**Kick-off memo: tracked trailer mover**

Caravan storage yards and trailer dealers move parked trailers through gaps where no tow vehicle fits. They want a battery-powered, radio-controlled tracked trailer mover that carries the drawbar and drives the trailer. The yards will run the machines themselves and pay for every repair, so a fitter with hand tools must be able to change the tracks, battery and electronics on site.

We plan 500 machines a year. This is a mid-priced professional tool: cost matters, but a machine out of use costs the yard more than a slightly higher price.

Targets:
- Move a 4,500 kg trailer up a 6 degree concrete ramp, with up to 450 kg on the drawbar.
- Reach at least 10 m/min alone and 5 m/min with the heaviest trailer.
- Turn on the spot under a coupled trailer.
- Allow 8 degrees between machine and trailer, in pitch or roll.
- Give one hour of mixed yard work on a charge. The yards have 24 V, 10 A chargers.
- Stop, and hold the trailer on the ramp, when the operator lets go, power fails or someone presses an emergency stop on the machine.
- Stay within 650 mm long and 550 mm wide, to fit the yards' storage bays.
- Weigh no more than 50 kg, so that two people can lift it into a van.
- Work outdoors in rain, on concrete, gravel and grass, with grit about.

Coupling: a bracket stays on each trailer. Its channel takes a flat tongue 58 mm wide and 8 mm thick, grips it above and below, keeps it level with the drawbar, and locks it with a pin through an 8 mm hole 69 mm behind the point where the load comes down. The bracket can be set so that the tongue lies anywhere from 330 to 400 mm above the ground.

Processes and suppliers are open.

# The design

**What the ramp asks for**

1. **Push.** The slope takes 4,500 × 9.81 × sin 6° = 4.61 kN. With 1.5% rolling resistance the push is 5.3 kN. The drawbar puts 450 × 9.81 = 4,415 N on the machine.

2. **Grip.** At 42 kg the machine stands on the ground with 4.83 kN, so the ramp needs a friction of 5.3 / 4.83 = 1.1. Dry concrete gives perhaps 0.8. Ballast to make up the difference would be about 180 kg, which the mass limit forbids. I size the drive for 5.3 kN, but grip will often set the limit, and that stays open until the yards answer on a winch.

**Keeping it from rearing**

3. **A low joint.** The tracks stand on wheels 200 mm either side of the middle. If the joint were up at the tongue, the push would act about 365 mm above the ground and rear the machine at 4.0 kN, even with the offset of the next step. I put a ball joint on the deck, 226 mm up, and a post above it. The bracket holds the post upright, so the push acts at the ball.

4. **A post off the middle.** With the ball at mid-length, the machine rears at (4,415 × 0.2 + 412 × 0.2) / 0.226 = 4.3 kN, too little. Moved 115 mm towards one end, it bears (4,415 × 0.315 + 412 × 0.2) / 0.226 = 6.5 kN with the long end trailing. The price is only 2.0 kN the other way, so the controller holds that force to 1.65 kN at full nose load, and less at lower loads set on the remote. The post swivels all the way round, so the machine can turn round under the drawbar before a ramp. Left the wrong way round on a ramp, it can still be tipped by its spring brakes, so a skid beyond the short end must catch it. It has to stand at least (4,610 × 226 + 4,415 × 115) / (4,415 + 412) = 321 mm from the middle, and may bear nearly all of the 4.83 kN there, about 100 mm beyond the spine's end. Its reach within the 650 mm and its fixing to the spine have to be worked out.

**Four small drives inside the belts**

5. **Torque.** The belt's cords run at a radius of 59.4 mm, so each of four end wheels needs 5,300 × 0.0594 / 4 = 79 N m. A 0.28 N m motor gives 0.28 × 216 × 0.76 = 46 N m after its planetary gearbox, and × 19/12 × 0.95 = 69 N m after the chain. That is a ten-minute rating; the ramp takes 114% of it for about a minute. The current limit allows 91 N m.

6. **Why not one motor a track?** Its chain would pull 157 / 0.0386 = 4.1 kN, above the gearbox bearing's 3 kN. With four motors the pull is 2.0 kN on the ramp and 2.4 kN at peak. A wheel straight on the gearbox shaft would load that bearing with the belt and the ground as well, so each wheel runs on its own fixed axle.

7. **Holding.** Each motor has a spring-applied 0.25 N m brake, worth 0.25 × 342 = 85 N m at the wheel. Four hold 5.8 kN against 4.61. Loaded speed is capped at 7 m/min: stopping 4,500 kg then releases 31 J, against 109 J at 13.2 m/min.

**A belt that stays on and comes off**

8. **Guidance.** Ribs inside the belt mesh with 28-tooth drums. Two rows of horns run in grooves of the drums and between the treads of three road rollers. The steel cord ply bears 400 N/mm and sees 2,650 / 144 = 18.

9. **Changing it.** A jointed belt would be easier to fit but would break the cords, so the belt is endless. With fender, cover and outer plate off, each wheel slides 14 mm inward and the belt passes over with the chains closed. Each axle then has 3 mm of adjustment either way, and its motor follows on a slide.

**A spine that is also the box**

10. **Two extrusions.** A 6063 channel, 86 mm wide over its main walls, carries the side plates; a 6063 hood closes it and forms the deck. A welded sheet box would need brackets for every tray and cap, while an extrusion brings its screw ribs along. The 250 × 70 × 67 mm battery lifts out through the deck.

**The post**

11. **Ball and neck.** A 42 mm hardened 42CrMo4 ball sits in phosphor bronze at 4,415 / 990 mm² = 4.5 MPa. Its 30 mm neck sees 5,300 × 33 mm = 175 N m at the sleeve's foot, or 66 MPa. The neck meets its stop at 10 degrees.

12. **Tongue.** The push puts 5,300 × 135 mm = 716 N m into the tongue. If the bracket bears only at the tongue's ends, up to (716,000 + 4,415 × 56) / 130 = 7.4 kN acts 53 mm from the spigot: 393 N m on 619 mm³ is 635 MPa. Structural steel would yield, so this plate is 450 HB wear steel, preheated for welding.

**Power and leads**

13. **Supply.** The 24 V, 16 Ah pack holds 384 Wh. At 7 m/min the ramp takes 5,300 × 7 / 60 = 618 W at the belts. With the losses of gears, chains and motors that is 618 / (0.76 × 0.95 × 0.8) = 1,070 W, or 45 A from the pack, through a 60 A fuse and a contactor. The stop button and power switch break a 1.6 A circuit that feeds the contactor's coil, the brakes, the electronics and the lights; no motor current passes them. Two resistors in series take up to 31.4² / 2.4 = 410 W when a full pack refuses braking current.

14. **Cables.** All leads run inside. Foam bulkheads close off the middle of the spine; only sealed units sit beyond them. The controller is cooled by the belly plate and comes down with it by 80 mm on its lead loops. The radio receiver sits behind a plastic cap.

**Making it, at 500 a year**

- Extruded, then machined: channel, hood, wheel drums, tension blocks.
- Laser-cut, with milling or bending where needed: side plates, motor slides, discs, tray, fenders, post plate, tongue.
- Turned: axles, ties, rollers, sprockets, post pieces.
- Injection-moulded ASA with draft: end caps, one moulding for both ends at each level. Vacuum-formed ASA: side covers.
- Moulded rubber on cord ply: belts. Die-cut: foam and insulation.
- Bought: gear motors with brakes, 08B chains, sealed bearings, battery, contactor, fuses, switches, display, receiver, lights, handles.

**Assembly**

1. Fit the braking resistors and side frames to the channel.
2. Add rollers, motors on their slides, wheels and chains.
3. Drop on the belts, draw the wheels out, fit the outer plates, and set belts and then chains.
4. Fit the lower bulkheads, the tray with its wiring, the upper bulkheads and the hood, then the controller from below.
5. Slide the post plate into the deck and screw it down.
6. Fit covers, handles, fenders, lights and caps.
7. Fit the ball, post and tongue, then the battery and hatch.

**Check against the brief**

- 4,500 kg up 6 degrees: drive force met for short ramps, above the ten-minute rating. **Missed** on ordinary concrete for grip: about 4 degrees dry (friction 0.8) and 2 wet (0.5). The full push is available only with the long end trailing. Would the yards accept a winch for steeper ramps?
- 450 kg on the drawbar: to be tested. The pieces worked out above bear it, but the tongue's weld is unproven: its stress under the 716 N m has to be worked out first.
- Speed: met with the trailer, 7 m/min. Alone it makes 13.2 m/min on a full pack at 29.4 V and 13.2 × 24 / 29.4 = 10.8 at 24 V, which meets the 10 m/min by calculation and is to be tested on a low pack. The pack's cut-off must not lie below 10 × 29.4 / 13.2 = 22.3 V. The motors are wound for this: a winding for 12 m/min on a full pack would make only 12 × 24 / 29.4 = 9.8 as the pack runs down. The price is torque at the current limit, 100 / 1.1 = 91 N m, still above the ramp's 79.
- Turning on the spot: about 1.4 kN a track at full nose load, within the drive's rating; to be tested. The trailer's nose moves a little as well, since the post lies 115 mm off the middle.
- 8 degrees between machine and trailer: met, 10.
- One hour: to be tested; the pack gives it at a mean 384 W. At the motors' full 4 × 317 = 1,268 W it lasts 18 minutes.
- 24 V, 10 A charging: met for current, through a 15 A fuse. The yards must say whether their chargers suit a lithium pack that is full at 29.4 V.
- Stop and hold: the brakes are strong enough and come on by themselves, but holding 4,500 kg on the ramp is **missed** on ordinary concrete, because the tracks need a friction near 1. Without the skid the machine can also tip there when it is left the wrong way round. A spring actuator must put on the trailer's own parking brake whenever the machine's brakes drop; its pull, and a fitting on each trailer, have to be worked out.
- Size: width met, 470 mm, or 522 with handles raised. Length to be checked with the skid: the machine alone is 547 mm long with belts fully tensioned, so the skid may add up to 103 mm.
- Mass: to be checked, 42 kg without the skid and the trailer-brake actuator, for which 8 kg are left.
- Tongue height: met, 361 mm to its underside. Its section, 58 × 8 mm, and its 8 mm hole, 69 mm behind the post's axis, fit the bracket too.
- Rain and grit: to be tested. Bearings are sealed, but chains and belt teeth are not.
- Gravel and grass: not shown. Rolling resistance and grip there have to be measured, and the flange discs drag once the lugs sink in by 8 mm, so they may have to be smaller.
- Repairs with hand tools: met for belts, battery and controller, but not yet for the receiver, which is glued in and needs screws instead. The contactor is slow to reach: the hood over it comes off only after the hatch is removed and the post plate is unscrewed and slid over the battery bay, clear of four deck screws.
- Cost: not costed.

Ground clearance is open as well: the flange discs beside the belts clear hard ground by only 8 mm and the side covers by 14.5 mm. Another trade-off: without encoders straight running depends on a trim setting.

The model that follows doesn't yet have the trailer-brake actuator or the skid. Both hold up its release, and so does the yards' answer on the winch.

design.py (build123d, millimetres) builds the pieces and their assembly, and ends with product, the parts list, where each made piece names the folder of its shop programs. Its other words: bodies: what moves as one, the first standing still; joins: how the copies of a body hold; joints: a tree, each at 0 in the pose drawn; holds_by: the pair that keeps a setting, or hand, or load; stops: copies that meet at the end of a range; couples: gears, screws, belts and cables; rolls: how it runs on the floor; cables: drawn only; order: each copy with the way it comes from, and how far; show: about six seconds of the product at work; along: threaded on before the wire is fixed; carries: the load of its use; yearly: how many are made in a year; spec: the ratings, loads, sizes and flows of such a product; turn: leaves its place by turning; drives: what moves each axis; tools: tool points with their payload. Part 1 of 3:

FILE: design.py
"""Tracked trailer mover: two rubber tracks, four gear motors, an extruded spine and a ball-jointed hitch post."""
import math
from functools import cache

from build123d import *


# Threads: clearance hole, pitch, countersink (ISO 273, ISO 10642)
CLEAR = {3: 3.4, 4: 4.5, 5: 5.5, 6: 6.6, 8: 9}
PITCH = {3: 0.5, 4: 0.7, 5: 0.8, 6: 1, 8: 1.25}
SINK = {4: 8.96, 5: 11.2, 6: 13.44}
LEAD_IN = 0.5
EDGE_BREAK = 0.3  # on cut edges that a hand meets

# Track belt
WHEEL_X, AXLE_Z = 200, 70
BELT_IN, BELT_W = 61, 152
BELT_LAND_R, BELT_BACK_R, LUG_H = 57.5, 62, 8
LUG_BASE, LUG_TOP, LUG_GAP, LUG_RAMP, LUG_EDGE_H = 13, 8, 9, 9, 6
LUG_BLOCKS = (57, 42, 35)
WHEEL_TEETH, RUN_TEETH = 28, 30
COG_H, COG_BASE, COG_TOP, COG_PLAY = 4, 7, 4, 0.3
# Two staggered rows of guide horns, by their distance from the belt's inner edge: the cogs lie between them, the rollers' paths outside
HORN_ROWS, HORN_H, HORN_BASE, HORN_TOP, HORN_W, HORN_TIP_W, HORN_PLAY = (25, 98), 8, 9, 5, 12, 9, 0.5
CORD_R, CORD_T, CORD_COVER = 59.4, 1, 4  # the cords lie on the cogs' pitch line, with rubber over both edges
CORD_REST_W, CORD_REST_L, CORD_RESTS = 2, 10, 8  # marks of the ribs on which the cords lie in the mould

# Spine
SPINE_END = 224
CHASSIS_Y, CHASSIS_WALL, UPPER_WALL, CHASSIS_LOW, CHASSIS_TOP = 43, 4, 5, 28, 194
RIB_Y, RIB_H, LOW_RIB_Z, HIGH_RIB_Z, TOP_RIB_Y = 33, 14, 39.5, 121, 51
FLOOR_WINDOW, BELLY, BELLY_SCREW_Y, BELLY_SCREWS_X, BELLY_THREAD = (250, 64, 6), (278, 85, 5), 37.5, (-130, -65, 0, 65, 130), 9
DECK_Z, HOOD_TOP, HOOD_WALL = 199, 210, 3
LIP_Y, SLOT_Y, SLOT_TOP, HOOD_Y = 50, 62, 207.6, 66
COVE_Z, COVE_R, WING_Z, WING_FLAT, WING_Y = 174, 18, 165, 104, 126
WING_SCREW_Y, WING_SCREW_PITCH = 112, 87
WING_LINE_Y, LINE_W, LINE_DEEP = 119, 1.6, 0.6
WING_SLOT, WING_RIB_Y = 5, 121  # two ribs close beside the screws take their clamp
WING_SCREWS_X = [WING_SCREW_PITCH * (k - 2.5) for k in range(6)]
PORT_Y, PORT_Z, PORT_DEEP = 59, 192, 14
BOSS_Y, BOSS_LOW = 51.5, 187.5
DECK_SCREW_Y, DECK_SCREWS_X, DECK_THREAD = 43.5, (-155, -80, 20, 110, 205), 9
BAY_FROM, BAY_TO, BAY_Y, BAY_R = -52, 202, 36, 6
PANEL_T, PANEL_Y, PANEL_GAP = 2, 49.5, 0.5
HATCH_SCREWS_X, HATCH_LIFT, HATCH_SHOULDER, HATCH_GASKET_W, HATCH_GASKET_T = (-12, 162), 2, 6, 4, 3
LIFT_TAB_X, LIFT_TAB_W, LIFT_TAB_L, LIFT_TAB_ANGLE, LIFT_TAB_R, LIFT_TAB_SLIT = 209, 30, 8, 135, 2, 2
BULKHEAD_X, BULKHEAD_T, BULKHEAD_OVER, LANE_PITCH, LANE_Z = 168, 8, 1, 12, 122

# Side plates and side cover
INNER_T, OUTER_T, OUTER_AT = 8, 6, 210
INNER_FACE, OUTER_FACE = CHASSIS_Y + INNER_T, OUTER_AT + OUTER_T
COVER_T, COVER_R, COVER_RIM, COVER_TOP, COVER_DRAFT, COVER_EDGE = 2, 55.5, 215, 229, 6, 4
FIELD_X, FIELD_LOW, FIELD_SLOPE, RIDGE_TOP, RIDGE_X, RIDGE_DIP, RIDGE_Z = 141, 35, 25, 224, 92, 110, 48
FIELD_AT = OUTER_FACE + COVER_T
COVER_SCREWS = [(x, z) for z in (50, 106) for x in (-125, 125)]
COVER_SPACERS = {4: (6, 4.3), 5: (10, 5.3), 6: (12, 6.4)}  # outside and bore by screw; they take the clamp off the plastic
HANDLE_X, HANDLE_Z, HANDLE_DROP, HANDLE_D, HANDLE_BEND, HANDLE_OUT, HANDLE_SCREW_X = 39, 85, 30, 9, 13, 8.5, 14

# Fender: the corners of its outer face, as (outward, height), and its half length at each
FENDER_T, FENDER_R, FENDER_K, FENDER_Z = 1.5, 2, 0.43, 153
FENDER_PATH = [(100, FENDER_Z), (225, FENDER_Z), (235.3, 135), (232, 105), (FIELD_AT + FENDER_T, 65), (FIELD_AT + FENDER_T, 50)]
FENDER_HALF = (230, 188, 167, 134, 87)
FENDER_STEP, NOTCH_X, NOTCH_DOWN, TAB_X = 33, 51, 10, 59
TAB_SCREW_X, TAB_SCREW_Z = 72, 57

# End caps, with x across, y up and z out from the spine's end
CAP_WALL, CAP_DRAFT = 3, 2
SHUT_DRAFT = 4  # on the wings' tips and lower edges, where the mould's halves shut on each other
CAP_FILLET, CHIN_FILLET, BOSS_FILLET, SEAT_FILLET = 1.5, 1.25, 0.6, 0.4  # inside corners: half the wall, and less at the chin's bosses and under the screws' heads
EAR_Z, CAP_Y, CAP_TIP_Y, CAP_TIP_R, CAP_WING_LOW = 213, 68, 131, 5.5, 141
CHEEK_OUT, CAP_TIP_OUT, CHEEK_RAKE, CHEEK_SWEEP = 38, 22, 20, 10
WING_FLOOR, WING_FLOOR_T = 149, 2  # under it only the wing's face runs on, so that all of the cap stands 11 clear of the lugs with the wheel taken up
NOSE_Y, NOSE_LOW, NOSE_OUT, NOSE_CROWN, NOSE_R = 54, 119, 44, 5, 9
FACE_TOP_OUT, FACE_ANGLE, FACE_SINK = 9, 29, 3
FACE_W, FACE_L, FACE_ROUND, FACE_T = 72, 62, 14, 2
OPENING_W, OPENING_FROM, OPENING_TO = 50, 10, 46
FACE_SCREWS = [(-31, 16), (31, 16), (-15, 55), (15, 55)]
FACE_MIDDLE = 28
CAP_SEAT, CAP_BORE = 4, 10.5
CHIN_WALL, CHIN_LOW, CHIN_TOP, CHIN_TOP_OUT, CHIN_KNEE_Z, CHIN_KNEE_OUT = 2.5, 25, 118.7, 41, 44, 27
POCKET_W, POCKET_LOW, POCKET_HIGH, POCKET_FLOOR = 62, 52, 105, 11
BUTTON_Z, BUTTON_HOLE, CHIN_SCREW_Y = 74, 22.3, 38

# Hitch post
POST_X, POST_TURN, POST_TILT, POST_CHAMFER = -115, -17, 10, 1
POST_PLATE_L, POST_PLATE_W, POST_PLATE_T = 104, 123, 8
RIB_SCREW_Y, RIB_SCREW_PITCH = 56, 40
RIB_SPACER, LIP_HOLE = (8, 5.3, 4), 8.5  # the screws clamp the plate through the hood's lips
SOCKET_D, SOCKET_TOP, SOCKET_SCREW_Z, SOCKET_FOOT = 68, 250, 242, 4
SOCKET_BORE, SOCKET_FLOOR, SOCKET_PILOT, PILOT_H = 54, 204, 62, 7
WEEP_D, WEEP_R, WEEP_GROOVE = 3, 25.4, (6, 2)  # rain leaves the socket by a hole in its floor and a groove under the plate
BALL_R, BALL_Z, BALL_FLAT, BALL_PLAY = 21, 226, 18, 0.05
SEAT_TOP, SEAT_HOLE = 223, 16
SEAL_BORE, SEAL_CORD, SEAL_H, SEAL_Z = 43, 3, 3.6, 235  # the O-ring lies above the cup, and stays on the ball at full tilt
DRAIN_ANGLES = (135, 315)  # rain leaves the mouth above the seal, through the ring into its groove, and through the socket's wall
RING_GROOVE_D, RING_GROOVE_W, RING_WAIST = 45, 6.4, 35.5  # the socket screws' tips stand in the groove, clear of its floor, and keep the ring down
DRAIN_Z = SOCKET_SCREW_Z - (RING_GROOVE_W - WEEP_D) / 2 + 0.2
NECK_D, NECK_TOP = 30, 259
NECK_FILLET, STUD_TOP, STUD_PRESS, STUD_STEP = 2, 302, 0.05, 24  # the neck runs on into the sleeve, and is pressed in up to a step
SLEEVE_D, SLEEVE_BORE, SLEEVE_LOW, SLEEVE_TOP, COLLAR_FLATS = 56, 42.3, 267, 348, 36
SPIGOT_D, SPIGOT_LOW, SPIGOT_PILOT, SPIGOT_BORE, SPIGOT_HOLLOW = 42, 306, 24, 25, 42
PIN_D, PIN_HOLE, PIN_Z = 10, 10.5, 336
HEAD_Z, HEAD_T, HEAD_W, HEAD_TAIL, HEAD_SHOULDER, HEAD_NOSE, HEAD_TIP_W = 361, 8, 58, -56, 46, 74, 24
HEAD_LUG, HEAD_LUG_W, HEAD_HOLE = -80, 22, 8

# End wheels, on fixed axles with a 6905 bearing at the foot and a 6004 at the chain
FOOT_BEARING, WHEEL_BEARING, ROLLER_BEARING = (25, 42, 9, 30.5), (20, 42, 12, 27), (12, 24, 6, 15.8)  # bore, outside, width, inner ring
WHEEL_SEAT_D, ROLLER_SEAT_D = WHEEL_BEARING[1] - 0.02, ROLLER_BEARING[1] - 0.01  # N7 and M7, for outer rings that turn
DRUM_AT, DRUM_L, RIM_R, HUB_R, HUB_BORE, SPOKE_T, BOSS_R = 59.5, 118.5, 50, 24.5, 39, 3, 6
SPOKES, BOLT_R, DRUM_THREAD = 6, 26, 14
DISC_D, DISC_T = 124, 4
GUIDE_D, DISC_BORE = 114, 34
AXLE_D, AXLE_END, AXLE_BORE, AXLE_BOLT_L = 24.5, (14, 5), 8.4, 190
AXLE_FOOT, AXLE_SHOULDER = (40, 3.5), 30
SPACER_D, SPACER_L, TAKE_UP = 26, 8.5, 3
WHEEL_BEARING_AT = OUTER_AT - SPACER_L - WHEEL_BEARING[2]
RETRACT = 14  # with the outer plate off, each wheel slides in so far, and the belt's horns pass over the drums
SLIDER_T, SLIDER_H, SLIDER_TAIL, SLIDER_REACH, SLIDER_FOOT, SLIDER_DROP, JACK_DOWN = 4, 32, 14, 28, 8, 8, 3
BLOCK_T = 12

# Chain stage, ISO 606 08B-1
CHAIN_PITCH, CHAIN_ROLLER, CHAIN_LINKS, CHAIN_CENTRES, CHAIN_AT = 12.7, 8.51, 32, 103.4, 190
BIG_TEETH, SMALL_TEETH, TOOTH_T, TOOTH_TAPER, HUB_FILLET = 19, 12, 7.2, 1.3, 1
SPROCKET_HUB, SPROCKET_L, SPROCKET_PILOT, SPROCKET_PILOT_D, SPROCKET_BORE = 62, 24, 3, 41.94, 36
CHAIN_RISE = 180 / WHEEL_TEETH  # half a cog, so that both wheels mesh alike

# Gear motors and their mounts
MOTOR_X, MOTOR_Z = WHEEL_X - CHAIN_CENTRES * math.cos(math.radians(CHAIN_RISE)), AXLE_Z + CHAIN_CENTRES * math.sin(math.radians(CHAIN_RISE))
MOTOR_AT, MOUNT_L, MOUNT_H, MOUNT_T = 172, 120, 54, 10
SLIDE_FROM, SLIDE_TO, SLIDE_T, LOCK_X, LOCK_KEY_HOLE = 4, 125, 8, 18, 8  # each motor follows its wheel through the whole take-up
GEARBOX_D, GEARBOX_L, CAN_D, CAN_L, BRAKE_D, BRAKE_L = 62, 64, 60, 72, 46, 25
MOTOR_BOSS, MOTOR_PCD, MOTOR_SHAFT, MOTOR_SHAFT_L, MOTOR_HOLE = 36, 52, 16, 41.5, 64
MOTOR_OUTLET, BRAKE_OUTLET = (-26.2, 4), 5  # the motor's leads leave its back beside the brake, so that they pass the chassis
KEY, KEY_L, KEY_SINK, PINION_HUB, PINION_L, PINION_HOLE = 5, 25, 3, 33, 28, 38  # DIN 6885
TIE_X, TIE_SPREAD, TIE_D, TIE_SPIGOT, TIE_THREAD = 45, 14, 18, 12, 18
END_FLATS, END_POCKET_L, END_POCKET_DEEP, END_PLAY = 10, 15, 3, 0.2  # ties and roller axles stand by two flats in pockets of the inner plate
GASKET = (84, 52, 8)  # outside, bore, thickness; the motor squeezes it into the inner plate by a quarter, wherever it is set

# Road rollers, with 6901 bearings
ROLLER_D, ROLLER_WAIST, ROLLER_BORE, ROLLER_SPACER_D, ROLLERS_X = 36, 18, 13, 15, (-70, 0, 70)
ROLLER_RELIEF = (21, 1)  # behind each bearing, so that only its outer ring meets the roller
ROLLER_Z = AXLE_Z - BELT_LAND_R + ROLLER_D / 2
PLATE_LOW, INNER_TOP, OUTER_HALF, FRAME_BOLTS_X = 20, 131, 51, (-190, -50, 50, 190)

# Electrics
BOARD_L, BOARD_W, BOARD_T, BOARD_SCREW_Y, BOARD_SCREWS_X = 240, 62, 1.6, 27.5, (-115, -40, 40, 115)
STANDOFF_D, STANDOFF_L, PAD, PAD_X, INSULATOR_T = 4.2, 10, (22, 44, 6), 22, 0.5
BELLY_Z = CHASSIS_LOW - BELLY[2]
BOARD_Z = BELLY_Z + STANDOFF_L
TRAY_T, TRAY_W, TRAY_FROM, TRAY_TO, TRAY_SCREW_Y, TRAY_SCREWS_X = 2, 77, -206, 223.5, 36, (-200, -124, 218)
TRAY_NOTCH, GROMMET_X, GROMMET_HOLE = (10, 60), -106, 40
TRAY_Z = HIGH_RIB_Z + RIB_H / 2
TRAY_TOP = TRAY_Z + TRAY_T
BATTERY_FROM, BATTERY = -50, (250, 70, 67)
GRIP_X, GRIP, STRAP = 80, (110, 56, 18), (20, 2)  # a pull strap over a recess, between the dock and the pack's middle
# Housings on the tray's middle line: x, size, and the step between their two screws
DOCK = (-59, (18, 60, 38), 40)
CONTACTOR = (-149, (36, 36, 36), 22)
# Three fuse holders over the dock, with their caps at the edge of the battery bay; their ears share two pillars
FUSE_BOX, FUSE_HOLDER, FUSE_FRONT, FUSE_CAP_L, FUSE_EAR = (56, 42, 20), (36, 12, 20), BAY_FROM - 1, 18, (12, 3)  # for a MAXI and for a MINI fuse
PILLAR_D, PILLAR_L, PILLAR_Y = 7.1, 40, 30
PILLAR_X = FUSE_FRONT - FUSE_HOLDER[0] - FUSE_EAR[0] / 2
# A braking resistor on each wall of the chassis, which takes its heat
RESISTOR_X, RESISTOR_BASE, RESISTOR_BODY, RESISTOR_STEP, STUD_L = -148, (25, 38, 2), (25, 18, 12), 30, 12  # SOT-227
RECEIVER = (-191, (24, 38, 12))  # behind the plastic end cap
BLADE, BLADE_Y = (8, 1.5, 18), 7
LIGHT_L, LIGHT_W, LIGHT_H = 430, 8, 8
DISPLAY = (44, 30, 9)
LIGHT_PLUG, DISPLAY_LEAD_PLUG = (8, 7, 7), (14, 8, 8)


def tan(degrees):
    return math.tan(math.radians(degrees))


def polar(r, degrees):
    return r * math.cos(math.radians(degrees)), r * math.sin(math.radians(degrees))


def outline(corners):
    """A face from corners (x, y), each rounded if it has a radius as its third number."""
    turn = sum(a[0] * b[1] - b[0] * a[1] for a, b in zip(corners, corners[1:] + corners[:1]))
    with BuildSketch(mode=Mode.PRIVATE) as face:
        Polygon(*[c[:2] for c in (corners if turn > 0 else corners[::-1])], align=None)
        for x, y, radius in [c for c in corners if len(c) == 3]:
            fillet(face.vertices().sort_by_distance((x, y, 0))[0], radius)
    return face.sketch


def both_sides(half):
    """The corners of one half and of their mirror image in the y axis."""
    return half + [(-c[0], *c[1:]) for c in half[::-1] if c[0]]


def turned(corners):
    """A solid of revolution about z from corners (radius, z)."""
    with BuildPart(mode=Mode.PRIVATE) as part:
        revolve(Plane.XZ * outline(corners), Axis.Z)
    return part.part


def pairs(xs, y):
    return [(x, side * y) for side in (-1, 1) for x in xs]


UP = (Align.CENTER, Align.CENTER, Align.MIN)
DOWN = (Align.CENTER, Align.CENTER, Align.MAX)
MIDDLE = (Align.CENTER, Align.CENTER, Align.CENTER)


# ---- Track belt: x along the track, y up, z across, about the middle of its loop
def on_belt(teeth):
    """The place on the belt's land so many teeth on from the middle of the upper run; its y points outward."""
    half = RUN_TEETH + WHEEL_TEETH / 2
    laps, t = divmod(teeth + RUN_TEETH / 2, half)
    if t <= RUN_TEETH:
        place = Pos(WHEEL_X * (2 * t / RUN_TEETH - 1), BELT_LAND_R)
    else:
        place = Pos(WHEEL_X, 0) * Rot(0, 0, -(t - RUN_TEETH) * 360 / WHEEL_TEETH) * Pos(0, BELT_LAND_R)
    return Rot(0, 0, 180 * laps) * place


def lug_row(blocks):
    """Tread blocks across the belt; the outer ones ramp down to its edges."""
    back, root, slope = BELT_BACK_R - BELT_LAND_R, 1, (LUG_BASE - LUG_TOP) / 2 / LUG_H
    low, top = back - root, back + LUG_H
    with BuildPart(mode=Mode.PRIVATE) as row:
        start = 0
        for length in blocks:
            end, lean = start + length, slope * LUG_H
            first = [(0, low), (0, back + LUG_EDGE_H), (LUG_RAMP, top)] if start == 0 else [(start, low), (start + lean, top)]
            last = [(end - LUG_RAMP, top), (end, back + LUG_EDGE_H), (end, low)] if end == BELT_W else [(end - lean, top), (end, low)]
            extrude(Plane.ZY * outline(first + last), LUG_BASE, both=True)
            start = end + LUG_GAP
        extrude(outline(both_sides([(LUG_BASE / 2 + slope * root, low), (LUG_TOP / 2, top)])), BELT_W, mode=Mode.INTERSECT)
    return row.part


def cog(play=0):
    return outline(both_sides([(COG_BASE / 2 + play + (COG_BASE - COG_TOP) / 2 / COG_H, 1), (COG_TOP / 2 + play, -COG_H - play)]))


def guide_horn():
    """It stands on the land midway between two cogs, where the drum has a full tooth on both sides of its groove."""
    def section(base, top):
        return outline(both_sides([(base / 2 + (base - top) / 2 / HORN_H, 1), (top / 2, -HORN_H)]))

    with BuildPart(mode=Mode.PRIVATE) as horn:
        extrude(section(HORN_BASE, HORN_TOP), HORN_W, both=True)
        extrude(Plane.ZY * section(HORN_W, HORN_TIP_W), HORN_BASE, both=True, mode=Mode.INTERSECT)
    return horn.part


def belt_room():
    """What the belt encloses."""
    teeth = range(2 * RUN_TEETH + WHEEL_TEETH)
    with BuildPart(mode=Mode.PRIVATE) as room:
        with BuildSketch():
            SlotCenterToCenter(2 * WHEEL_X, 2 * BELT_LAND_R)
        extrude(amount=BELT_W)
        with BuildSketch(Plane.XY.offset(HORN_ROWS[0])):
            with Locations(*[on_belt(k) for k in teeth]):
                add(cog())
        extrude(amount=HORN_ROWS[1] - HORN_ROWS[0], dir=(0, 0, 1), mode=Mode.SUBTRACT)
        with Locations(*[Pos(0, 0, HORN_ROWS[k % 2]) * on_belt(k + 0.5) for k in teeth]):
            add(guide_horn(), mode=Mode.SUBTRACT)
        with BuildSketch(Plane.XY, Plane.XY.offset(BELT_W - CORD_REST_L)):
            with Locations(*[on_belt(k) for k in teeth[::len(teeth) // CORD_RESTS]]):
                Rectangle(CORD_REST_W, 2 * (CORD_R - BELT_LAND_R))
            SlotCenterToCenter(2 * WHEEL_X, 2 * CORD_R - CORD_T, mode=Mode.INTERSECT)
        extrude(amount=CORD_REST_L, dir=(0, 0, 1))
    return room.part


def belt_tread():
    """The belt with its inside filled."""
    rows = range(0, 2 * RUN_TEETH + WHEEL_TEETH, 2)
    with BuildPart(mode=Mode.PRIVATE) as tread:
        with BuildSketch():
            SlotCenterToCenter(2 * WHEEL_X, 2 * BELT_BACK_R)
        extrude(amount=BELT_W)
        for first, blocks in enumerate((LUG_BLOCKS, LUG_BLOCKS[::-1])):
            with Locations(*[on_belt(k) for k in rows[first::2]]):
                add(lug_row(blocks))
    return tread.part


def make_cord_ply():
    """The steel cords that carry the belt's pull."""
    with BuildPart() as ply:
        with BuildSketch(Plane.XY.offset(CORD_COVER)):
            SlotCenterToCenter(2 * WHEEL_X, 2 * CORD_R + CORD_T)
            SlotCenterToCenter(2 * WHEEL_X, 2 * CORD_R - CORD_T, mode=Mode.SUBTRACT)
        extrude(amount=BELT_W - 2 * CORD_COVER)
    return ply.part


def make_track_belt():
    with BuildPart() as belt:
        add(belt_tread())
        for room in (belt_room(), make_cord_ply()):
            add(room, mode=Mode.SUBTRACT)
    return belt.part


# ---- Spine
def hood_section():
    w, slot_in, slot_out = HOOD_WALL, WING_SCREW_Y - WING_SLOT / 2, WING_SCREW_Y + WING_SLOT / 2
    under = WING_Z - w
    line = [(WING_LINE_Y - LINE_W / 2, WING_Z), (WING_LINE_Y, WING_Z - LINE_DEEP), (WING_LINE_Y + LINE_W / 2, WING_Z)]
    return outline(both_sides([
        (SLOT_Y, DECK_Z), (SLOT_Y, SLOT_TOP), (LIP_Y, SLOT_TOP, 0.8), (LIP_Y, HOOD_TOP, 1), (HOOD_Y, HOOD_TOP, 5),
        (HOOD_Y + 1, COVE_Z, COVE_R), (WING_FLAT, WING_Z, 25), *line, (WING_Y, WING_Z, 2), (WING_Y, under, 0.5),
        (WING_RIB_Y, under), (WING_RIB_Y, FENDER_Z, 0.5), (slot_out, FENDER_Z, 0.5), (slot_out, under),
        (slot_in, under), (slot_in, FENDER_Z, 0.5), (slot_in - w, FENDER_Z, 0.5), (slot_in - w, under - 0.4, 1),
        (HOOD_Y + 1 - w, COVE_Z - 2.4, COVE_R + 1), (HOOD_Y + 0.6 - w, BOSS_LOW, 0.6), (BOSS_Y, BOSS_LOW, 2), (BOSS_Y, CHASSIS_TOP, 0.5)]))


RIB_SCREWS = pairs([POST_X + k * RIB_SCREW_PITCH for k in (-1, 0, 1)], RIB_SCREW_Y)
DECK_SCREWS = pairs(DECK_SCREWS_X, DECK_SCREW_Y)
WING_SCREWS = pairs(WING_SCREWS_X, WING_SCREW_Y)
HATCH_SCREWS = pairs(HATCH_SCREWS_X, DECK_SCREW_Y)
DOCK_SCREWS, CONTACTOR_SCREWS = [pairs([x], step / 2) for x, _, step in (DOCK, CONTACTOR)]
FUSE_SCREWS = pairs([PILLAR_X], PILLAR_Y)


def end_holes(y, z):
    """Places on both ends of the spine, each with its z pointing out."""
    return [Rot(0, 0, turn) * Location(Plane.YZ.offset(SPINE_END)) * Pos(side * y, z) for turn in (0, 180) for side in (-1, 1)]


def blind_thread(m, deep):
    """A tapped hole down from z = 0, with the rest of its tap drill."""
    core, floor = (m - PITCH[m]) / 2, deep + 3 * PITCH[m]
    return turned([(0, 0), (m / 2, 0), (m / 2, -deep), (core, -deep), (core, -floor), (0, -floor - core * tan(31))])


def battery_bay():
    with BuildSketch(Plane.XY.offset(DECK_Z), mode=Mode.PRIVATE) as bay:
        with Locations(((BAY_FROM + BAY_TO) / 2, 0)):
            RectangleRounded(BAY_TO - BAY_FROM, 2 * BAY_Y, BAY_R)
    return bay.sketch


def make_hood():
    with BuildPart() as hood:
        extrude(Plane.YZ * hood_section(), SPINE_END, both=True)
        extrude(battery_bay(), CHASSIS_TOP - DECK_Z, mode=Mode.SUBTRACT)
        with Locations(*[(x, y, DECK_Z) for x, y in DECK_SCREWS]):
            add(sunk_hole(5, DECK_Z - CHASSIS_TOP), mode=Mode.SUBTRACT)
        with Locations(*[(x, y, DECK_Z) for x, y in HATCH_SCREWS]):
            Cylinder(CLEAR[4] / 2, DECK_Z - CHASSIS_TOP, align=DOWN, mode=Mode.SUBTRACT)
        with Locations(*[(x, y, DECK_Z) for x, y in RIB_SCREWS]):
            Cylinder(LIP_HOLE / 2, HOOD_TOP - DECK_Z, align=UP, mode=Mode.SUBTRACT)
            Cylinder(5 / 2, DECK_Z - BOSS_LOW, align=DOWN, mode=Mode.SUBTRACT)
        with Locations(*[(x, y, WING_Z) for x, y in WING_SCREWS]):
            Cylinder(CLEAR[4] / 2, HOOD_WALL, align=DOWN, mode=Mode.SUBTRACT)
        with Locations(*end_holes(PORT_Y, PORT_Z)):
            add(blind_thread(5, PORT_DEEP), mode=Mode.SUBTRACT)
    return hood.part


def sunk_hole(m, through):
    """A countersunk clearance hole down from z = 0."""
    return turned([(0, 0), (SINK[m] / 2, 0), (CLEAR[m] / 2, (CLEAR[m] - SINK[m]) / 2), (CLEAR[m] / 2, -through), (0, -through)])


HATCH_FROM, DECK_PLATE_TO = POST_X + POST_PLATE_L / 2 + PANEL_GAP, POST_X - POST_PLATE_L / 2 - PANEL_GAP


def hatch_flat():
    with BuildSketch(mode=Mode.PRIVATE) as flat:
        with Locations(((HATCH_FROM + SPINE_END - PANEL_GAP) / 2, 0)):
            RectangleRounded(SPINE_END - PANEL_GAP - HATCH_FROM, 2 * PANEL_Y, 2)
        with Locations((LIFT_TAB_X, 0)):  # the lift tab is cut free here
            Rectangle(SPINE_END, LIFT_TAB_W, align=(Align.MIN, Align.CENTER), mode=Mode.SUBTRACT)
        with Locations(*pairs([LIFT_TAB_X - LIFT_TAB_SLIT], (LIFT_TAB_W + LIFT_TAB_SLIT) / 2)):
            Rectangle(SPINE_END, LIFT_TAB_SLIT, align=(Align.MIN, Align.CENTER), mode=Mode.SUBTRACT)
        with Locations(*HATCH_SCREWS):
            Circle(HATCH_SHOULDER / 2 + 0.4, mode=Mode.SUBTRACT)
    return flat.sketch


def lift_tab():
    """The tab's flat, from the end of its bend."""
    return outline([(0, -LIFT_TAB_W / 2), (LIFT_TAB_L, -LIFT_TAB_W / 2, 3), (LIFT_TAB_L, LIFT_TAB_W / 2, 3), (0, LIFT_TAB_W / 2)])


def make_battery_hatch():
    # The tab is folded up and back, so that a fingertip hooks under it
    bend = Axis((LIFT_TAB_X, 0, PANEL_T + LIFT_TAB_R), (0, -1, 0))
    with BuildPart() as hatch:
        extrude(hatch_flat(), PANEL_T)
        with BuildSketch(Plane.YZ.offset(LIFT_TAB_X)):
            Rectangle(LIFT_TAB_W, PANEL_T, align=(Align.CENTER, Align.MIN))
        revolve(axis=bend, revolution_arc=LIFT_TAB_ANGLE)
        extrude((Pos(LIFT_TAB_X, 0) * lift_tab()).rotate(bend, LIFT_TAB_ANGLE), PANEL_T)
    return hatch.part


def make_hatch_gasket():
    # The shoulders of the hatch screws set its squeeze at a third
    with BuildPart() as gasket:
        with BuildSketch():
            with Locations(((BAY_FROM + BAY_TO) / 2, 0)):
                for grow, mode in ((HATCH_GASKET_W, Mode.ADD), (0, Mode.SUBTRACT)):
                    RectangleRounded(BAY_TO - BAY_FROM + 2 * grow, 2 * (BAY_Y + grow), BAY_R + grow, mode=mode)
        extrude(amount=HATCH_GASKET_T)
    return gasket.part


def make_deck_plate():
    with BuildPart() as plate:
        with BuildSketch():
            with Locations(((DECK_PLATE_TO - SPINE_END + PANEL_GAP) / 2, 0)):
                RectangleRounded(DECK_PLATE_TO + SPINE_END - PANEL_GAP, 2 * PANEL_Y, 2)
        extrude(amount=PANEL_T)
    return plate.part


# ---- Fender: x along it, y outward, z up
def fender_facets():
    """Each flat of the fender: the plane of its outer face, its length, and the angle of the bend after it (down is positive)."""
    points = [Vector(0, y, z) for y, z in FENDER_PATH]
    ways = [(b - a).normalized() for a, b in zip(points, points[1:])]
    angles = [0] + [math.degrees(math.atan2(-a.cross(b).X, a.dot(b))) for a, b in zip(ways, ways[1:])] + [0]
    back = [(FENDER_R + FENDER_T * (a > 0)) * tan(abs(a) / 2) for a in angles]
    return [(Plane(points[k] + way * back[k], x_dir=(1, 0, 0), z_dir=Vector(1, 0, 0).cross(way)), (points[k + 1] - points[k]).length - back[k] - back[k + 1], angles[k + 1]) for k, way in enumerate(ways)]


def fender_flat(k):
    """The outline of one flat, in its own plane."""
    plane, length, _ = fender_facets()[k]
    with BuildSketch(mode=Mode.PRIVATE) as flat:
        if k == 0:
            under = SPINE_END - 0.5
            add(outline(both_sides([(under, 0), (under, FENDER_STEP), (FENDER_HALF[0], FENDER_STEP), (FENDER_HALF[1], length)])))
            with Locations(*[(x, WING_SCREW_Y - FENDER_PATH[0][0]) for x in WING_SCREWS_X]):
                Circle(CLINCH_HOLE / 2, mode=Mode.SUBTRACT)
        elif k < 4:
            add(outline(both_sides([(FENDER_HALF[k], 0), (FENDER_HALF[k + 1], length)])))
            if k == 3:  # the handle swings through this notch
                add(outline(both_sides([(NOTCH_X, NOTCH_DOWN, 3), (TAB_X, length)])), mode=Mode.SUBTRACT)
        else:
            for side in (-1, 1):
                add(outline([(side * TAB_X, 0), (side * FENDER_HALF[4], 0), (side * FENDER_HALF[4], length, 3), (side * TAB_X, length, 3)]))
                with Locations((side * TAB_SCREW_X, plane.origin.Z - TAB_SCREW_Z + length / 2)):
                    SlotCenterToCenter(length, CLEAR[5], rotation=90, mode=Mode.SUBTRACT)
    return flat.sketch


def fender_bend_spans(k):
    """Where metal crosses the bend after flat k."""
    half = FENDER_HALF[k + 1]
    return [(-half, half)] if k < 3 else [(-half, -TAB_X), (TAB_X, half)]


CLINCH_HOLE = 5.4  # for an M4 self-clinching nut


def fender_panel(k):
    """One flat, with its cut edges broken on both faces; the holes stay square for the clinch nuts."""
    _, length, angle = fender_facets()[k]
    bend_lines = ([0] if k else []) + ([length] if angle else [])
    with BuildPart(mode=Mode.PRIVATE) as panel:
        extrude(fender_flat(k), FENDER_T, dir=(0, 0, -1))
        rim = [edge for edge in panel.edges().filter_by(Plane.XY) if not edge.is_closed]
        chamfer([edge for edge in rim if all(abs((edge @ 0.5).Y - y) > 0.01 for y in bend_lines)], EDGE_BREAK)
    return panel.part


def make_fender():
    with BuildPart() as fender:
        for k, (plane, length, angle) in enumerate(fender_facets()):
            add(plane * fender_panel(k))
            if angle:
                centre = plane.from_local_coords((0, length, -FENDER_T - FENDER_R if angle > 0 else FENDER_R))
                for x0, x1 in fender_bend_spans(k):
                    with BuildSketch(Plane(plane.from_local_coords(((x0 + x1) / 2, length, -FENDER_T / 2)), x_dir=plane.x_dir, z_dir=plane.y_dir)):
                        Rectangle(x1 - x0, FENDER_T)
                        chamfer(vertices(), EDGE_BREAK)
                    revolve(axis=Axis(centre, (-1 if angle > 0 else 1, 0, 0)), revolution_arc=abs(angle))
    return fender.part


# ---- Side cover: x along it, y up, z outward, as on the track unit
def cover_plug():
    """The cover's inside, over which its sheet is drawn."""
    ridge, rise = RIDGE_TOP - COVER_T, COVER_TOP - RIDGE_TOP + 1
    with BuildPart(mode=Mode.PRIVATE) as plug:
        with BuildSketch(Plane.XY.offset(COVER_RIM)):
            with Locations((0, AXLE_Z)):
                SlotCenterToCenter(2 * WHEEL_X, 2 * (COVER_R - COVER_T))
        extrude(amount=COVER_TOP - COVER_T - COVER_RIM, taper=COVER_DRAFT)
        fillet(plug.edges().group_by(Axis.Z)[-1], COVER_EDGE - COVER_T)
        grow = COVER_T * tan(45 - FIELD_SLOPE / 2)
        with BuildSketch(Plane.XY.offset(OUTER_FACE)):  # sunk field
            add(outline(both_sides([(RIDGE_X, RIDGE_Z, 14), (RIDGE_DIP, FIELD_LOW, 10), (FIELD_X, FIELD_LOW, 5), (FIELD_X, 2 * AXLE_Z)])))
            offset(amount=grow, kind=Kind.INTERSECTION)
        extrude(amount=COVER_TOP - FIELD_AT + 1, taper=-FIELD_SLOPE, mode=Mode.SUBTRACT)
        step = FIELD_X + grow + (ridge - OUTER_FACE) * tan(FIELD_SLOPE) + 0.5
        extrude(Plane.XZ * outline(both_sides([(step, ridge), (step + rise * tan(FIELD_SLOPE), ridge + rise)])), 2 * AXLE_Z, dir=(0, 1, 0), mode=Mode.SUBTRACT)
    return plug.part


COVER_HOLES = [(x, z, 4) for x, z in COVER_SCREWS] + [(side * x, z, m) for x, z, m in ((TAB_SCREW_X, TAB_SCREW_Z, 5), (HANDLE_SCREW_X, HANDLE_Z, 6)) for side in (-1, 1)]
COVER_HOLE_PLAY = 1  # round each spacer: the plastic grows more than the plate


def make_side_cover():
    with BuildPart() as cover:
        add(cover_plug())
        offset(amount=COVER_T, openings=cover.faces().sort_by(Axis.Z)[0])
        for x, z, m in COVER_HOLES:
            with Locations((x, z, FIELD_AT)):
                Cylinder((COVER_SPACERS[m][0] + COVER_HOLE_PLAY) / 2, 2 * COVER_T + 1, mode=Mode.SUBTRACT)
    return cover.part


# ---- End caps
def face_plane(down=0):
    """The cap's sloping face, or a plane so far under it: x across, y up the slope from its top edge."""
    return Plane((0, EAR_Z, FACE_TOP_OUT), x_dir=(1, 0, 0), z_dir=(0, *polar(1, 90 - FACE_ANGLE))).offset(-down)


def face_outline(grow=0, above=0):
    w = FACE_W / 2 + grow
    return outline(both_sides([(w, above - 2), (w, 5 - FACE_L - grow, FACE_ROUND), (0, -FACE_L - grow - 1, 90)]))


def cheek_plane(side, down=0):
    """The face of one wing, or a plane so far under it: it leans out over the wheel, and runs forward into the nose."""
    return Plane((side * CAP_TIP_Y, CAP_WING_LOW, CAP_TIP_OUT), z_dir=(side * tan(CHEEK_SWEEP), tan(CHEEK_RAKE), 1)).offset(-down)


def ridges(part):
    """The sharp outward edges of a room in a moulding, but for those on its rim."""
    normals = {}
    for face in part.faces():
        for edge in face.edges():
            normals.setdefault(edge, []).append(face.normal_at(edge @ 0.5))
    return [edge for edge, sides in normals.items()
            if (edge @ 0.5).Z > 0.1 and sides[0].get_angle(sides[-1]) > 5 and not part.is_inside(edge @ 0.5 + (sides[0] - sides[-1]).normalized() * 0.05)]


def cap_body(inset):
    """The upper end cap filled in, less a skin."""
    low = WING_FLOOR + WING_FLOOR_T - inset if inset else CAP_WING_LOW
    with BuildPart(mode=Mode.PRIVATE) as body:
        with BuildSketch():  # wings and ears follow the hood
            add(outline(both_sides([(CAP_Y, EAR_Z, 12), (CAP_Y + 1.5, COVE_Z + 3, 17), (WING_FLAT, WING_Z + 3.5, 25), (CAP_TIP_Y, WING_Z + 2), (CAP_TIP_Y - 1, low)])))
            if inset:
                offset(amount=-inset, kind=Kind.INTERSECTION)
        extrude(amount=CHEEK_OUT - inset, taper=CAP_DRAFT)
        across, under = body.faces().sort_by(Axis.X), body.faces().sort_by(Axis.Y)[0]
        draft([across[0], across[-1]] + ([] if inset else [under]), Plane.XY.offset(CAP_TIP_OUT), SHUT_DRAFT)
        fillet([edge for edge in body.edges() if abs(edge.center().X) > WING_SCREW_Y and abs((edge % 0.5).Z) > 0.9], CAP_TIP_R - inset)
        for side in (-1, 1):
            split(bisect_by=cheek_plane(side, inset), keep=Keep.BOTTOM)
        with BuildPart():  # nose
            y, front = NOSE_Y - inset, NOSE_OUT - inset
            with BuildSketch(Plane.XZ):
                with BuildLine():
                    corner = (y - 2, front - NOSE_CROWN)
                    Polyline((-corner[0], corner[1]), (-y, 0), (y, 0), corner)
                    ThreePointArc(corner, (0, front), (-corner[0], corner[1]))
                make_face()
                fillet(vertices().group_by(Axis.Y)[-1], NOSE_R - inset)
            extrude(amount=EAR_Z, dir=(0, 1, 0))
            rise = NOSE_OUT * tan(CAP_DRAFT)
            extrude(Plane.ZY * outline([(0, NOSE_LOW + inset), (NOSE_OUT, NOSE_LOW + inset + rise), (NOSE_OUT, EAR_Z - inset - rise), (0, EAR_Z - inset)]), NOSE_Y, both=True, mode=Mode.INTERSECT)
        split(bisect_by=face_plane(inset), keep=Keep.BOTTOM)
        with BuildSketch(face_plane(FACE_SINK + inset)):  # seat of the window or switch plate
            add(face_outline(0.5 + inset, 14))
        seat = face_plane(FACE_SINK + inset)
        wider = seat * Pos(0, -FACE_SINK * 0.7, FACE_SINK + 1 + inset) * face_outline(1.5 + inset, 14)
        loft([*body.pending_faces, *wider.faces()], ruled=True, mode=Mode.SUBTRACT)
    return body.part


def screw_pocket(deep):
    return turned([(0, 0), (CAP_BORE / 2, 0, SEAT_FILLET), (CAP_BORE / 2 + 0.6, deep), (0, deep)])


def cap_outside():
    with BuildPart(mode=Mode.PRIVATE) as cap:
        add(cap_body(0))
        with Locations((-PORT_Y, PORT_Z, CAP_SEAT), (PORT_Y, PORT_Z, CAP_SEAT)):
            add(screw_pocket(CHEEK_OUT + 5), mode=Mode.SUBTRACT)
    return cap.part


def wheel_arch():
    """The room under one wing's floor, behind its face."""
    width, low = CAP_TIP_Y - NOSE_Y + 5, CAP_WING_LOW - 5
    with BuildPart(mode=Mode.PRIVATE) as arch:
        with BuildSketch():
            with Locations((NOSE_Y, low)):
                Rectangle(width, WING_FLOOR - low, align=(Align.MIN, Align.MIN))
        extrude(amount=CHEEK_OUT, taper=CAP_DRAFT / 2)
        split(bisect_by=cheek_plane(1, CAP_WALL), keep=Keep.BOTTOM)
        fillet(ridges(arch.part), CAP_FILLET)
    return arch.part


def cap_moulding():
    with BuildPart(mode=Mode.PRIVATE) as room:
        add(cap_body(CAP_WALL))
        with Locations((-PORT_Y, PORT_Z), (PORT_Y, PORT_Z)):  # screw bosses
            Cone(CAP_BORE / 2 + 2.5, CAP_BORE / 2 + 3.1, CHEEK_OUT + 5, align=UP, mode=Mode.SUBTRACT)
        fillet(ridges(room.part), CAP_FILLET)
    top, low = (face_plane(FACE_SINK).from_local_coords((0, -down)).Y for down in (OPENING_FROM, OPENING_TO))
    with BuildPart(mode=Mode.PRIVATE) as cap:
        add(cap_outside())
        add([room.part, wheel_arch(), wheel_arch().mirror(Plane.YZ)], mode=Mode.SUBTRACT)
        with BuildSketch():  # opening for the display or switch
            with Locations((0, (top + low - 2) / 2)):
                RectangleRounded(OPENING_W + 2, top - low + 4, 4)
        extrude(amount=NOSE_OUT, taper=CAP_DRAFT, mode=Mode.SUBTRACT)
        with Locations((-PORT_Y, PORT_Z), (PORT_Y, PORT_Z)):
            Cone(CLEAR[5] / 2 + 0.1, CLEAR[5] / 2, CAP_SEAT, align=UP, mode=Mode.SUBTRACT)
    return cap.part


def make_end_cap():
    with BuildPart() as cap:
        add(cap_moulding())
        with Locations(*[Location(face_plane(FACE_SINK)) * Pos(x, -down) for x, down in FACE_SCREWS]):
            Cylinder(CLEAR[3] / 2, 2 * CAP_WALL + 1, mode=Mode.SUBTRACT)
    return cap.part


def chin_body(inset):
    """The lower end cap filled in, less a skin."""
    rise = CHIN_TOP_OUT * tan(CAP_DRAFT)
    with BuildPart(mode=Mode.PRIVATE) as body:
        with BuildSketch(Plane.ZY):
            add(outline([(-9, CHIN_LOW - 0.3), (CHIN_KNEE_OUT - 12, CHIN_LOW + 0.5, 10), (CHIN_KNEE_OUT, CHIN_KNEE_Z, 14), (CHIN_TOP_OUT, CHIN_TOP - rise), (-9, CHIN_TOP + 0.3)]))
            if inset:
                offset(amount=-inset, kind=Kind.INTERSECTION)
        extrude(amount=NOSE_Y + 1, both=True)
        y = NOSE_Y - inset
        extrude(Plane.XZ * outline(both_sides([(y, 0), (y - 0.7, 22 - inset * 0.3, 12), (y - 11.5, CHIN_TOP_OUT + 2)])), EAR_Z, dir=(0, 1, 0), mode=Mode.INTERSECT)
        with BuildSketch(Plane.XY.offset(POCKET_FLOOR - inset)):  # pocket for the stop button or charging socket
            with Locations((0, (POCKET_LOW + POCKET_HIGH) / 2)):
                RectangleRounded(POCKET_W + 2 * inset, POCKET_HIGH - POCKET_LOW + 2 * inset, 3 + inset)
        pocket = extrude(amount=CHIN_TOP_OUT, taper=-CAP_DRAFT, mode=Mode.PRIVATE)
        add(pocket.fillet(CHIN_FILLET + inset, pocket.edges().group_by(Axis.Z)[0]), mode=Mode.SUBTRACT)
    return body.part


def chin_outside():
    with BuildPart(mode=Mode.PRIVATE) as chin:
        add(chin_body(0))
        with Locations((-CHIN_SCREW_Y, LOW_RIB_Z, CAP_SEAT), (CHIN_SCREW_Y, LOW_RIB_Z, CAP_SEAT)):
            add(screw_pocket(CHIN_KNEE_OUT), mode=Mode.SUBTRACT)
    return chin.part


def make_lower_cap():
    with BuildPart(mode=Mode.PRIVATE) as room:
        add(chin_body(CHIN_WALL))
        fillet(ridges(room.part), CHIN_FILLET)
        with Locations((-CHIN_SCREW_Y, LOW_RIB_Z), (CHIN_SCREW_Y, LOW_RIB_Z)):
            Cone(CAP_BORE / 2 + 2.5, CAP_BORE / 2 + 3.1, CHIN_KNEE_OUT, align=UP, mode=Mode.SUBTRACT)
        fillet(ridges(room.part), BOSS_FILLET)
    with BuildPart() as chin:
        add(chin_outside())
        add(room.part, mode=Mode.SUBTRACT)
        with Locations((0, BUTTON_Z)):  # IEC 60947 panel hole
            Cylinder(BUTTON_HOLE / 2, POCKET_FLOOR, align=UP, mode=Mode.SUBTRACT)
        with Locations((-CHIN_SCREW_Y, LOW_RIB_Z), (CHIN_SCREW_Y, LOW_RIB_Z)):
            Cone(CLEAR[5] / 2 + 0.1, CLEAR[5] / 2, CAP_SEAT, align=UP, mode=Mode.SUBTRACT)
    return chin.part


SWITCH_D = 16


def make_switch_plate():
    with BuildPart() as plate:
        with BuildSketch():
            add(face_outline())
            with Locations((0, -FACE_MIDDLE)):
                Circle(SWITCH_D / 2 + 0.1, mode=Mode.SUBTRACT)
            with Locations(*[(x, -down) for x, down in FACE_SCREWS]):
                Circle(CLEAR[3] / 2, mode=Mode.SUBTRACT)
        extrude(amount=FACE_T)
    return plate.part


def make_display_window():
    with BuildPart() as window:
        extrude(face_outline(), FACE_T)
    return window.part


# ---- Hitch post: turned pieces stand on the post's axis, at their heights
POST_PLATE_TOP = DECK_Z + POST_PLATE_T


def post_plate_blank():
    with BuildSketch(mode=Mode.PRIVATE) as blank:
        RectangleRounded(POST_PLATE_L, POST_PLATE_W, 3)
        Circle(SOCKET_PILOT / 2 + 0.2, mode=Mode.SUBTRACT)
    return blank.sketch


def make_post_plate():
    with BuildPart() as plate:
        extrude(post_plate_blank(), POST_PLATE_T)
        with Locations(*[(x - POST_X, y) for x, y in RIB_SCREWS]):
            Cylinder(CLEAR[5] / 2, POST_PLATE_T, align=UP, mode=Mode.SUBTRACT)
        Box(POST_PLATE_L, *WEEP_GROOVE, align=(Align.MIN, Align.CENTER, Align.MIN), mode=Mode.SUBTRACT)
    return plate.part


def drains():
    with BuildPart(mode=Mode.PRIVATE) as holes:
        with Locations(*[Pos(0, 0, DRAIN_Z) * Rot(0, 0, angle) * Rot(0, 90, 0) for angle in DRAIN_ANGLES]):
            Cylinder(WEEP_D / 2, SOCKET_D, align=UP)
    return holes.part


def make_socket():
    r, bore, pilot, low, c = SOCKET_D / 2, SOCKET_BORE / 2, SOCKET_PILOT / 2, POST_PLATE_TOP - PILOT_H, POST_CHAMFER
    with BuildPart() as socket:
        add(turned([(0, low), (pilot - c, low), (pilot, low + c), (pilot, POST_PLATE_TOP), (r + SOCKET_FOOT, POST_PLATE_TOP), (r + SOCKET_FOOT, POST_PLATE_TOP + c),
                    (r, POST_PLATE_TOP + c + SOCKET_FOOT), (r, SOCKET_TOP - c), (r - c, SOCKET_TOP), (bore + c, SOCKET_TOP), (bore, SOCKET_TOP - c), (bore, SOCKET_FLOOR), (0, SOCKET_FLOOR)]))
        with Locations((0, 0, SOCKET_SCREW_Z)):
            Cylinder(6 / 2, SOCKET_D + 2, rotation=(90, 0, 0), mode=Mode.SUBTRACT)
            Cylinder(6 / 2, SOCKET_D + 2, rotation=(0, 90, 0), mode=Mode.SUBTRACT)
        with Locations((WEEP_R, 0, SOCKET_FLOOR)):
            Cylinder(WEEP_D / 2, PILOT_H, align=DOWN, mode=Mode.SUBTRACT)
        add(drains(), mode=Mode.SUBTRACT)
    return socket.part


def sleeve_collar():
    with BuildSketch(Plane.XY.offset(NECK_TOP), mode=Mode.PRIVATE) as collar:
        RegularPolygon(COLLAR_FLATS / 2, 6, major_radius=False)
    return collar.sketch


def make_sleeve():
    r, bore, seat, step, c = SLEEVE_D / 2, SLEEVE_BORE / 2, NECK_D / 2, STUD_STEP / 2, POST_CHAMFER
    with BuildPart() as sleeve:
        add(turned([(0, SLEEVE_LOW), (r - c, SLEEVE_LOW), (r, SLEEVE_LOW + c), (r, SLEEVE_TOP - c), (r - c, SLEEVE_TOP), (0, SLEEVE_TOP)]))
        extrude(sleeve_collar(), SLEEVE_LOW - NECK_TOP)
        add(turned([(0, NECK_TOP), (seat + LEAD_IN, NECK_TOP), (seat, NECK_TOP + LEAD_IN), (seat, STUD_TOP), (step, STUD_TOP), (step, SPIGOT_LOW),
                    (bore, SPIGOT_LOW), (bore, SLEEVE_TOP - c), (bore + c, SLEEVE_TOP), (0, SLEEVE_TOP)]), mode=Mode.SUBTRACT)
        with Locations((0, 0, PIN_Z)):
            Cylinder(PIN_HOLE / 2, SLEEVE_D + 2, rotation=(90, 0, 0), mode=Mode.SUBTRACT)
    return sleeve.part


def make_spigot():
    r, pilot, top, c = SPIGOT_D / 2, SPIGOT_PILOT / 2, HEAD_Z + HEAD_T, POST_CHAMFER
    with BuildPart() as spigot:
        add(turned([(0, SPIGOT_LOW + SPIGOT_HOLLOW + SPIGOT_BORE / 2 * tan(20)), (SPIGOT_BORE / 2, SPIGOT_LOW + SPIGOT_HOLLOW), (SPIGOT_BORE / 2, SPIGOT_LOW),
                    (r - c, SPIGOT_LOW), (r, SPIGOT_LOW + c), (r, HEAD_Z), (pilot, HEAD_Z), (pilot, top - LEAD_IN), (pilot - LEAD_IN, top), (0, top)]))
        with Locations((0, 0, PIN_Z)):
            Cylinder(PIN_HOLE / 2, SPIGOT_D + 2, rotation=(90, 0, 0), mode=Mode.SUBTRACT)
    return spigot.part

def make_head():
    w, lug = HEAD_W / 2, HEAD_LUG_W / 2
    half = [(HEAD_NOSE, HEAD_TIP_W / 2, 10), (HEAD_SHOULDER, w, 25), (HEAD_TAIL, w, 3), (HEAD_TAIL, lug, 4), (HEAD_LUG, lug, 9)]
    with BuildPart() as head:
        with BuildSketch():
            add(outline(half + [(x, -y, r) for x, y, r in half[::-1]]))
            Circle(SPIGOT_PILOT / 2 + 0.2, mode=Mode.SUBTRACT)
            with Locations((HEAD_LUG + lug, 0)):
                Circle(HEAD_HOLE / 2, mode=Mode.SUBTRACT)
        extrude(amount=HEAD_T)
    return head.part


BALL_FOOT = math.sqrt(BALL_R ** 2 - BALL_FLAT ** 2)
CUP_R = BALL_R + BALL_PLAY
STUD_R = (NECK_D + STUD_PRESS) / 2


def make_ball_stud():
    root, c = (STUD_R, BALL_Z + math.sqrt(BALL_R ** 2 - STUD_R ** 2)), POST_CHAMFER
    with BuildPart() as stud:
        with BuildSketch(Plane.XZ):
            with BuildLine():
                ThreePointArc((BALL_FOOT, BALL_Z - BALL_FLAT), (BALL_R, BALL_Z), root)
                Polyline(root, (STUD_R, STUD_TOP - c), (STUD_R - c, STUD_TOP), (0, STUD_TOP), (0, BALL_Z - BALL_FLAT), (BALL_FOOT, BALL_Z - BALL_FLAT))
            make_face()
            fillet(vertices().sort_by_distance((*root, 0))[0], NECK_FILLET)
        revolve(axis=Axis.Z)
    return stud.part


CUP_OUT = SOCKET_BORE / 2 - 0.1


def make_ball_seat():
    with BuildPart() as seat:
        add(turned([(SEAT_HOLE / 2, SOCKET_FLOOR), (CUP_OUT - POST_CHAMFER, SOCKET_FLOOR), (CUP_OUT, SOCKET_FLOOR + POST_CHAMFER), (CUP_OUT, SEAT_TOP), (SEAT_HOLE / 2, SEAT_TOP)]))
        with Locations((0, 0, BALL_Z)):
            Sphere(CUP_R, mode=Mode.SUBTRACT)
    return seat.part


def throat(z):
    """The ring's mouth, on which the neck stops at full tilt."""
    return STUD_R / math.cos(math.radians(POST_TILT)) + (z - BALL_Z) * tan(POST_TILT), z


def make_ball_ring():
    groove, low, high = RING_GROOVE_D / 2, SOCKET_SCREW_Z - RING_GROOVE_W / 2, SOCKET_SCREW_Z + RING_GROOVE_W / 2
    with BuildPart() as ring:
        add(turned([(CUP_R, SEAT_TOP), (CUP_OUT - LEAD_IN, SEAT_TOP), (CUP_OUT, SEAT_TOP + LEAD_IN), (CUP_OUT, low), (groove, low), (groove, high), (CUP_OUT, high),
                    (CUP_OUT, SOCKET_TOP - LEAD_IN), (CUP_OUT - LEAD_IN, SOCKET_TOP), throat(SOCKET_TOP), throat(BALL_Z), (CUP_R, BALL_Z)]))
        with Locations((0, 0, BALL_Z)):
            Sphere(CUP_R, mode=Mode.SUBTRACT)
            Cylinder(RING_WAIST / 2, SOCKET_TOP - BALL_Z, align=UP, mode=Mode.SUBTRACT)  # clear of the neck's fillet
        with Locations((0, 0, SEAL_Z)):
            Cylinder(SEAL_BORE / 2, SEAL_H, mode=Mode.SUBTRACT)
        add(drains(), mode=Mode.SUBTRACT)
    return ring.part


# ---- Chassis
FLOOR_Z = CHASSIS_LOW + CHASSIS_WALL
NOTCH_FROM, NOTCH_H, NOTCH_R = WHEEL_X - SLIDER_TAIL - TAKE_UP - 3, SLIDER_H + 4, 6
FRAME_BOLTS = [(x, z) for z in (LOW_RIB_Z, HIGH_RIB_Z) for x in FRAME_BOLTS_X]
BOARD_SCREWS = pairs(BOARD_SCREWS_X, BOARD_SCREW_Y)
BELLY_SCREWS = pairs(BELLY_SCREWS_X, BELLY_SCREW_Y)
TRAY_SCREWS = pairs(TRAY_SCREWS_X, TRAY_SCREW_Y)
RESISTOR_STUDS = [(RESISTOR_X + x, MOTOR_Z + z) for x, z in pairs([0], RESISTOR_STEP / 2)]
TOP_RIB_H, SHOULDER_H, TRAY_THREAD = 9, 3, 8
WALL_Y, LOW_RIB_TOP = CHASSIS_Y - CHASSIS_WALL, LOW_RIB_Z + RIB_H / 2


def chassis_section():
    """A channel whose shoulders stand on the inner plates, with ribs for the screws."""
    upper = WALL_Y + UPPER_WALL
    return outline(both_sides([
        (CHASSIS_Y, CHASSIS_LOW, 1), (CHASSIS_Y, INNER_TOP), (INNER_FACE, INNER_TOP, 0.5), (INNER_FACE, INNER_TOP + SHOULDER_H, 1), (upper, INNER_TOP + SHOULDER_H + 2, 2),
        (upper, CHASSIS_TOP - TOP_RIB_H - 3, 2), (TOP_RIB_Y, CHASSIS_TOP - TOP_RIB_H, 1), (TOP_RIB_Y, CHASSIS_TOP, 1), (WALL_Y, CHASSIS_TOP, 1),
        (WALL_Y, TRAY_Z), (RIB_Y, TRAY_Z, 1), (RIB_Y, TRAY_Z - RIB_H, 1), (WALL_Y, TRAY_Z - RIB_H, 2),
        (WALL_Y, LOW_RIB_TOP, 2), (RIB_Y, LOW_RIB_TOP, 1), (RIB_Y, FLOOR_Z, 1)]))


def motor_holes(d=MOTOR_HOLE):
    with BuildSketch(mode=Mode.PRIVATE) as holes:
        with Locations((-MOTOR_X, MOTOR_Z), (MOTOR_X, MOTOR_Z)):
            SlotCenterToCenter(2 * TAKE_UP, d)
    return holes.sketch


def floor_window():
    with BuildSketch(Plane.XY.offset(CHASSIS_LOW), mode=Mode.PRIVATE) as window:
        RectangleRounded(*FLOOR_WINDOW)
    return window.sketch


def make_chassis():
    with BuildPart() as chassis:
        extrude(Plane.YZ * chassis_section(), SPINE_END, both=True)
        with BuildSketch(Plane.XZ):
            add(motor_holes())
            with Locations((-SPINE_END, AXLE_Z), (SPINE_END, AXLE_Z)):  # room for the tension sliders
                RectangleRounded(2 * (SPINE_END - NOTCH_FROM), NOTCH_H, NOTCH_R)
            with Locations(*FRAME_BOLTS):
                Circle(6 / 2)
            with Locations(*RESISTOR_STUDS):
                Circle(4 / 2)
        extrude(amount=CHASSIS_Y, both=True, mode=Mode.SUBTRACT)
        extrude(floor_window(), CHASSIS_WALL + 1, mode=Mode.SUBTRACT)
        for m, screws in ((5, DECK_SCREWS), (4, HATCH_SCREWS)):
            with Locations(*[(x, y, CHASSIS_TOP) for x, y in screws]):
                add(blind_thread(m, DECK_THREAD), mode=Mode.SUBTRACT)
        with Locations(*[(x, y, TRAY_Z) for x, y in TRAY_SCREWS]):
            add(blind_thread(3, TRAY_THREAD), mode=Mode.SUBTRACT)
        with Locations(*[Pos(x, y, CHASSIS_LOW) * Rot(180, 0, 0) for x, y in BELLY_SCREWS]):
            add(blind_thread(4, BELLY_THREAD), mode=Mode.SUBTRACT)
        with Locations(*end_holes(CHIN_SCREW_Y, LOW_RIB_Z)):
            add(blind_thread(5, PORT_DEEP), mode=Mode.SUBTRACT)
    return chassis.part


def belly_blank():
    with BuildSketch(mode=Mode.PRIVATE) as blank:
        RectangleRounded(*BELLY[:2], 4)
        with Locations(*BELLY_SCREWS):
            Circle(CLEAR[4] / 2, mode=Mode.SUBTRACT)
    return blank.sketch


def make_belly_plate():
    """It carries and cools the controller, which comes out with it."""
    # It is bedded in non-setting sealant, which isn't drawn
    with BuildPart() as plate:
        extrude(belly_blank(), BELLY[2])
        with Locations(*BOARD_SCREWS):
            Cylinder(STANDOFF_D / 2, BELLY[2], align=UP, mode=Mode.SUBTRACT)
    return plate.part


def make_board_insulator():
    """It lies on the belly plate, under the controller's solder joints."""
    with BuildPart() as sheet:
        with BuildSketch():
            Rectangle(BOARD_L, BOARD_W)
            with Locations((-PAD_X, 0), (PAD_X, 0)):
                RectangleRounded(PAD[0] + 2, PAD[1] + 2, 2, mode=Mode.SUBTRACT)
            with Locations(*[(x, math.copysign(BOARD_W / 2, y)) for x, y in BOARD_SCREWS]):
                SlotCenterToCenter(BOARD_W - 2 * BOARD_SCREW_Y, STANDOFF_D + 1, rotation=90, mode=Mode.SUBTRACT)
        extrude(amount=INSULATOR_T)
    return sheet.part


# Foam bulkheads, set in sealant, shut the middle of the spine off from its ends, which drain and hold sealed units only
def make_lower_bulkhead():
    rib, wall, top, over, way = RIB_Y + BULKHEAD_OVER, WALL_Y + BULKHEAD_OVER, TRAY_Z + BULKHEAD_OVER, BULKHEAD_OVER, 2.6
    with BuildPart() as bulkhead:
        with BuildSketch():
            add(outline(both_sides([(rib, FLOOR_Z - over, 2), (rib, LOW_RIB_TOP - over), (wall, LOW_RIB_TOP - over, 3), (wall, TRAY_Z - RIB_H + over, 3), (rib, TRAY_Z - RIB_H + over), (rib, top)])))
            with Locations(*[(k * LANE_PITCH, top) for k in range(-2, 3)]):  # the leads are laid into these, and sealant, which isn't drawn, fills them
                SlotCenterToCenter(2 * (top - LANE_Z), way, rotation=90, mode=Mode.SUBTRACT)
        extrude(amount=BULKHEAD_T)
    return bulkhead.part
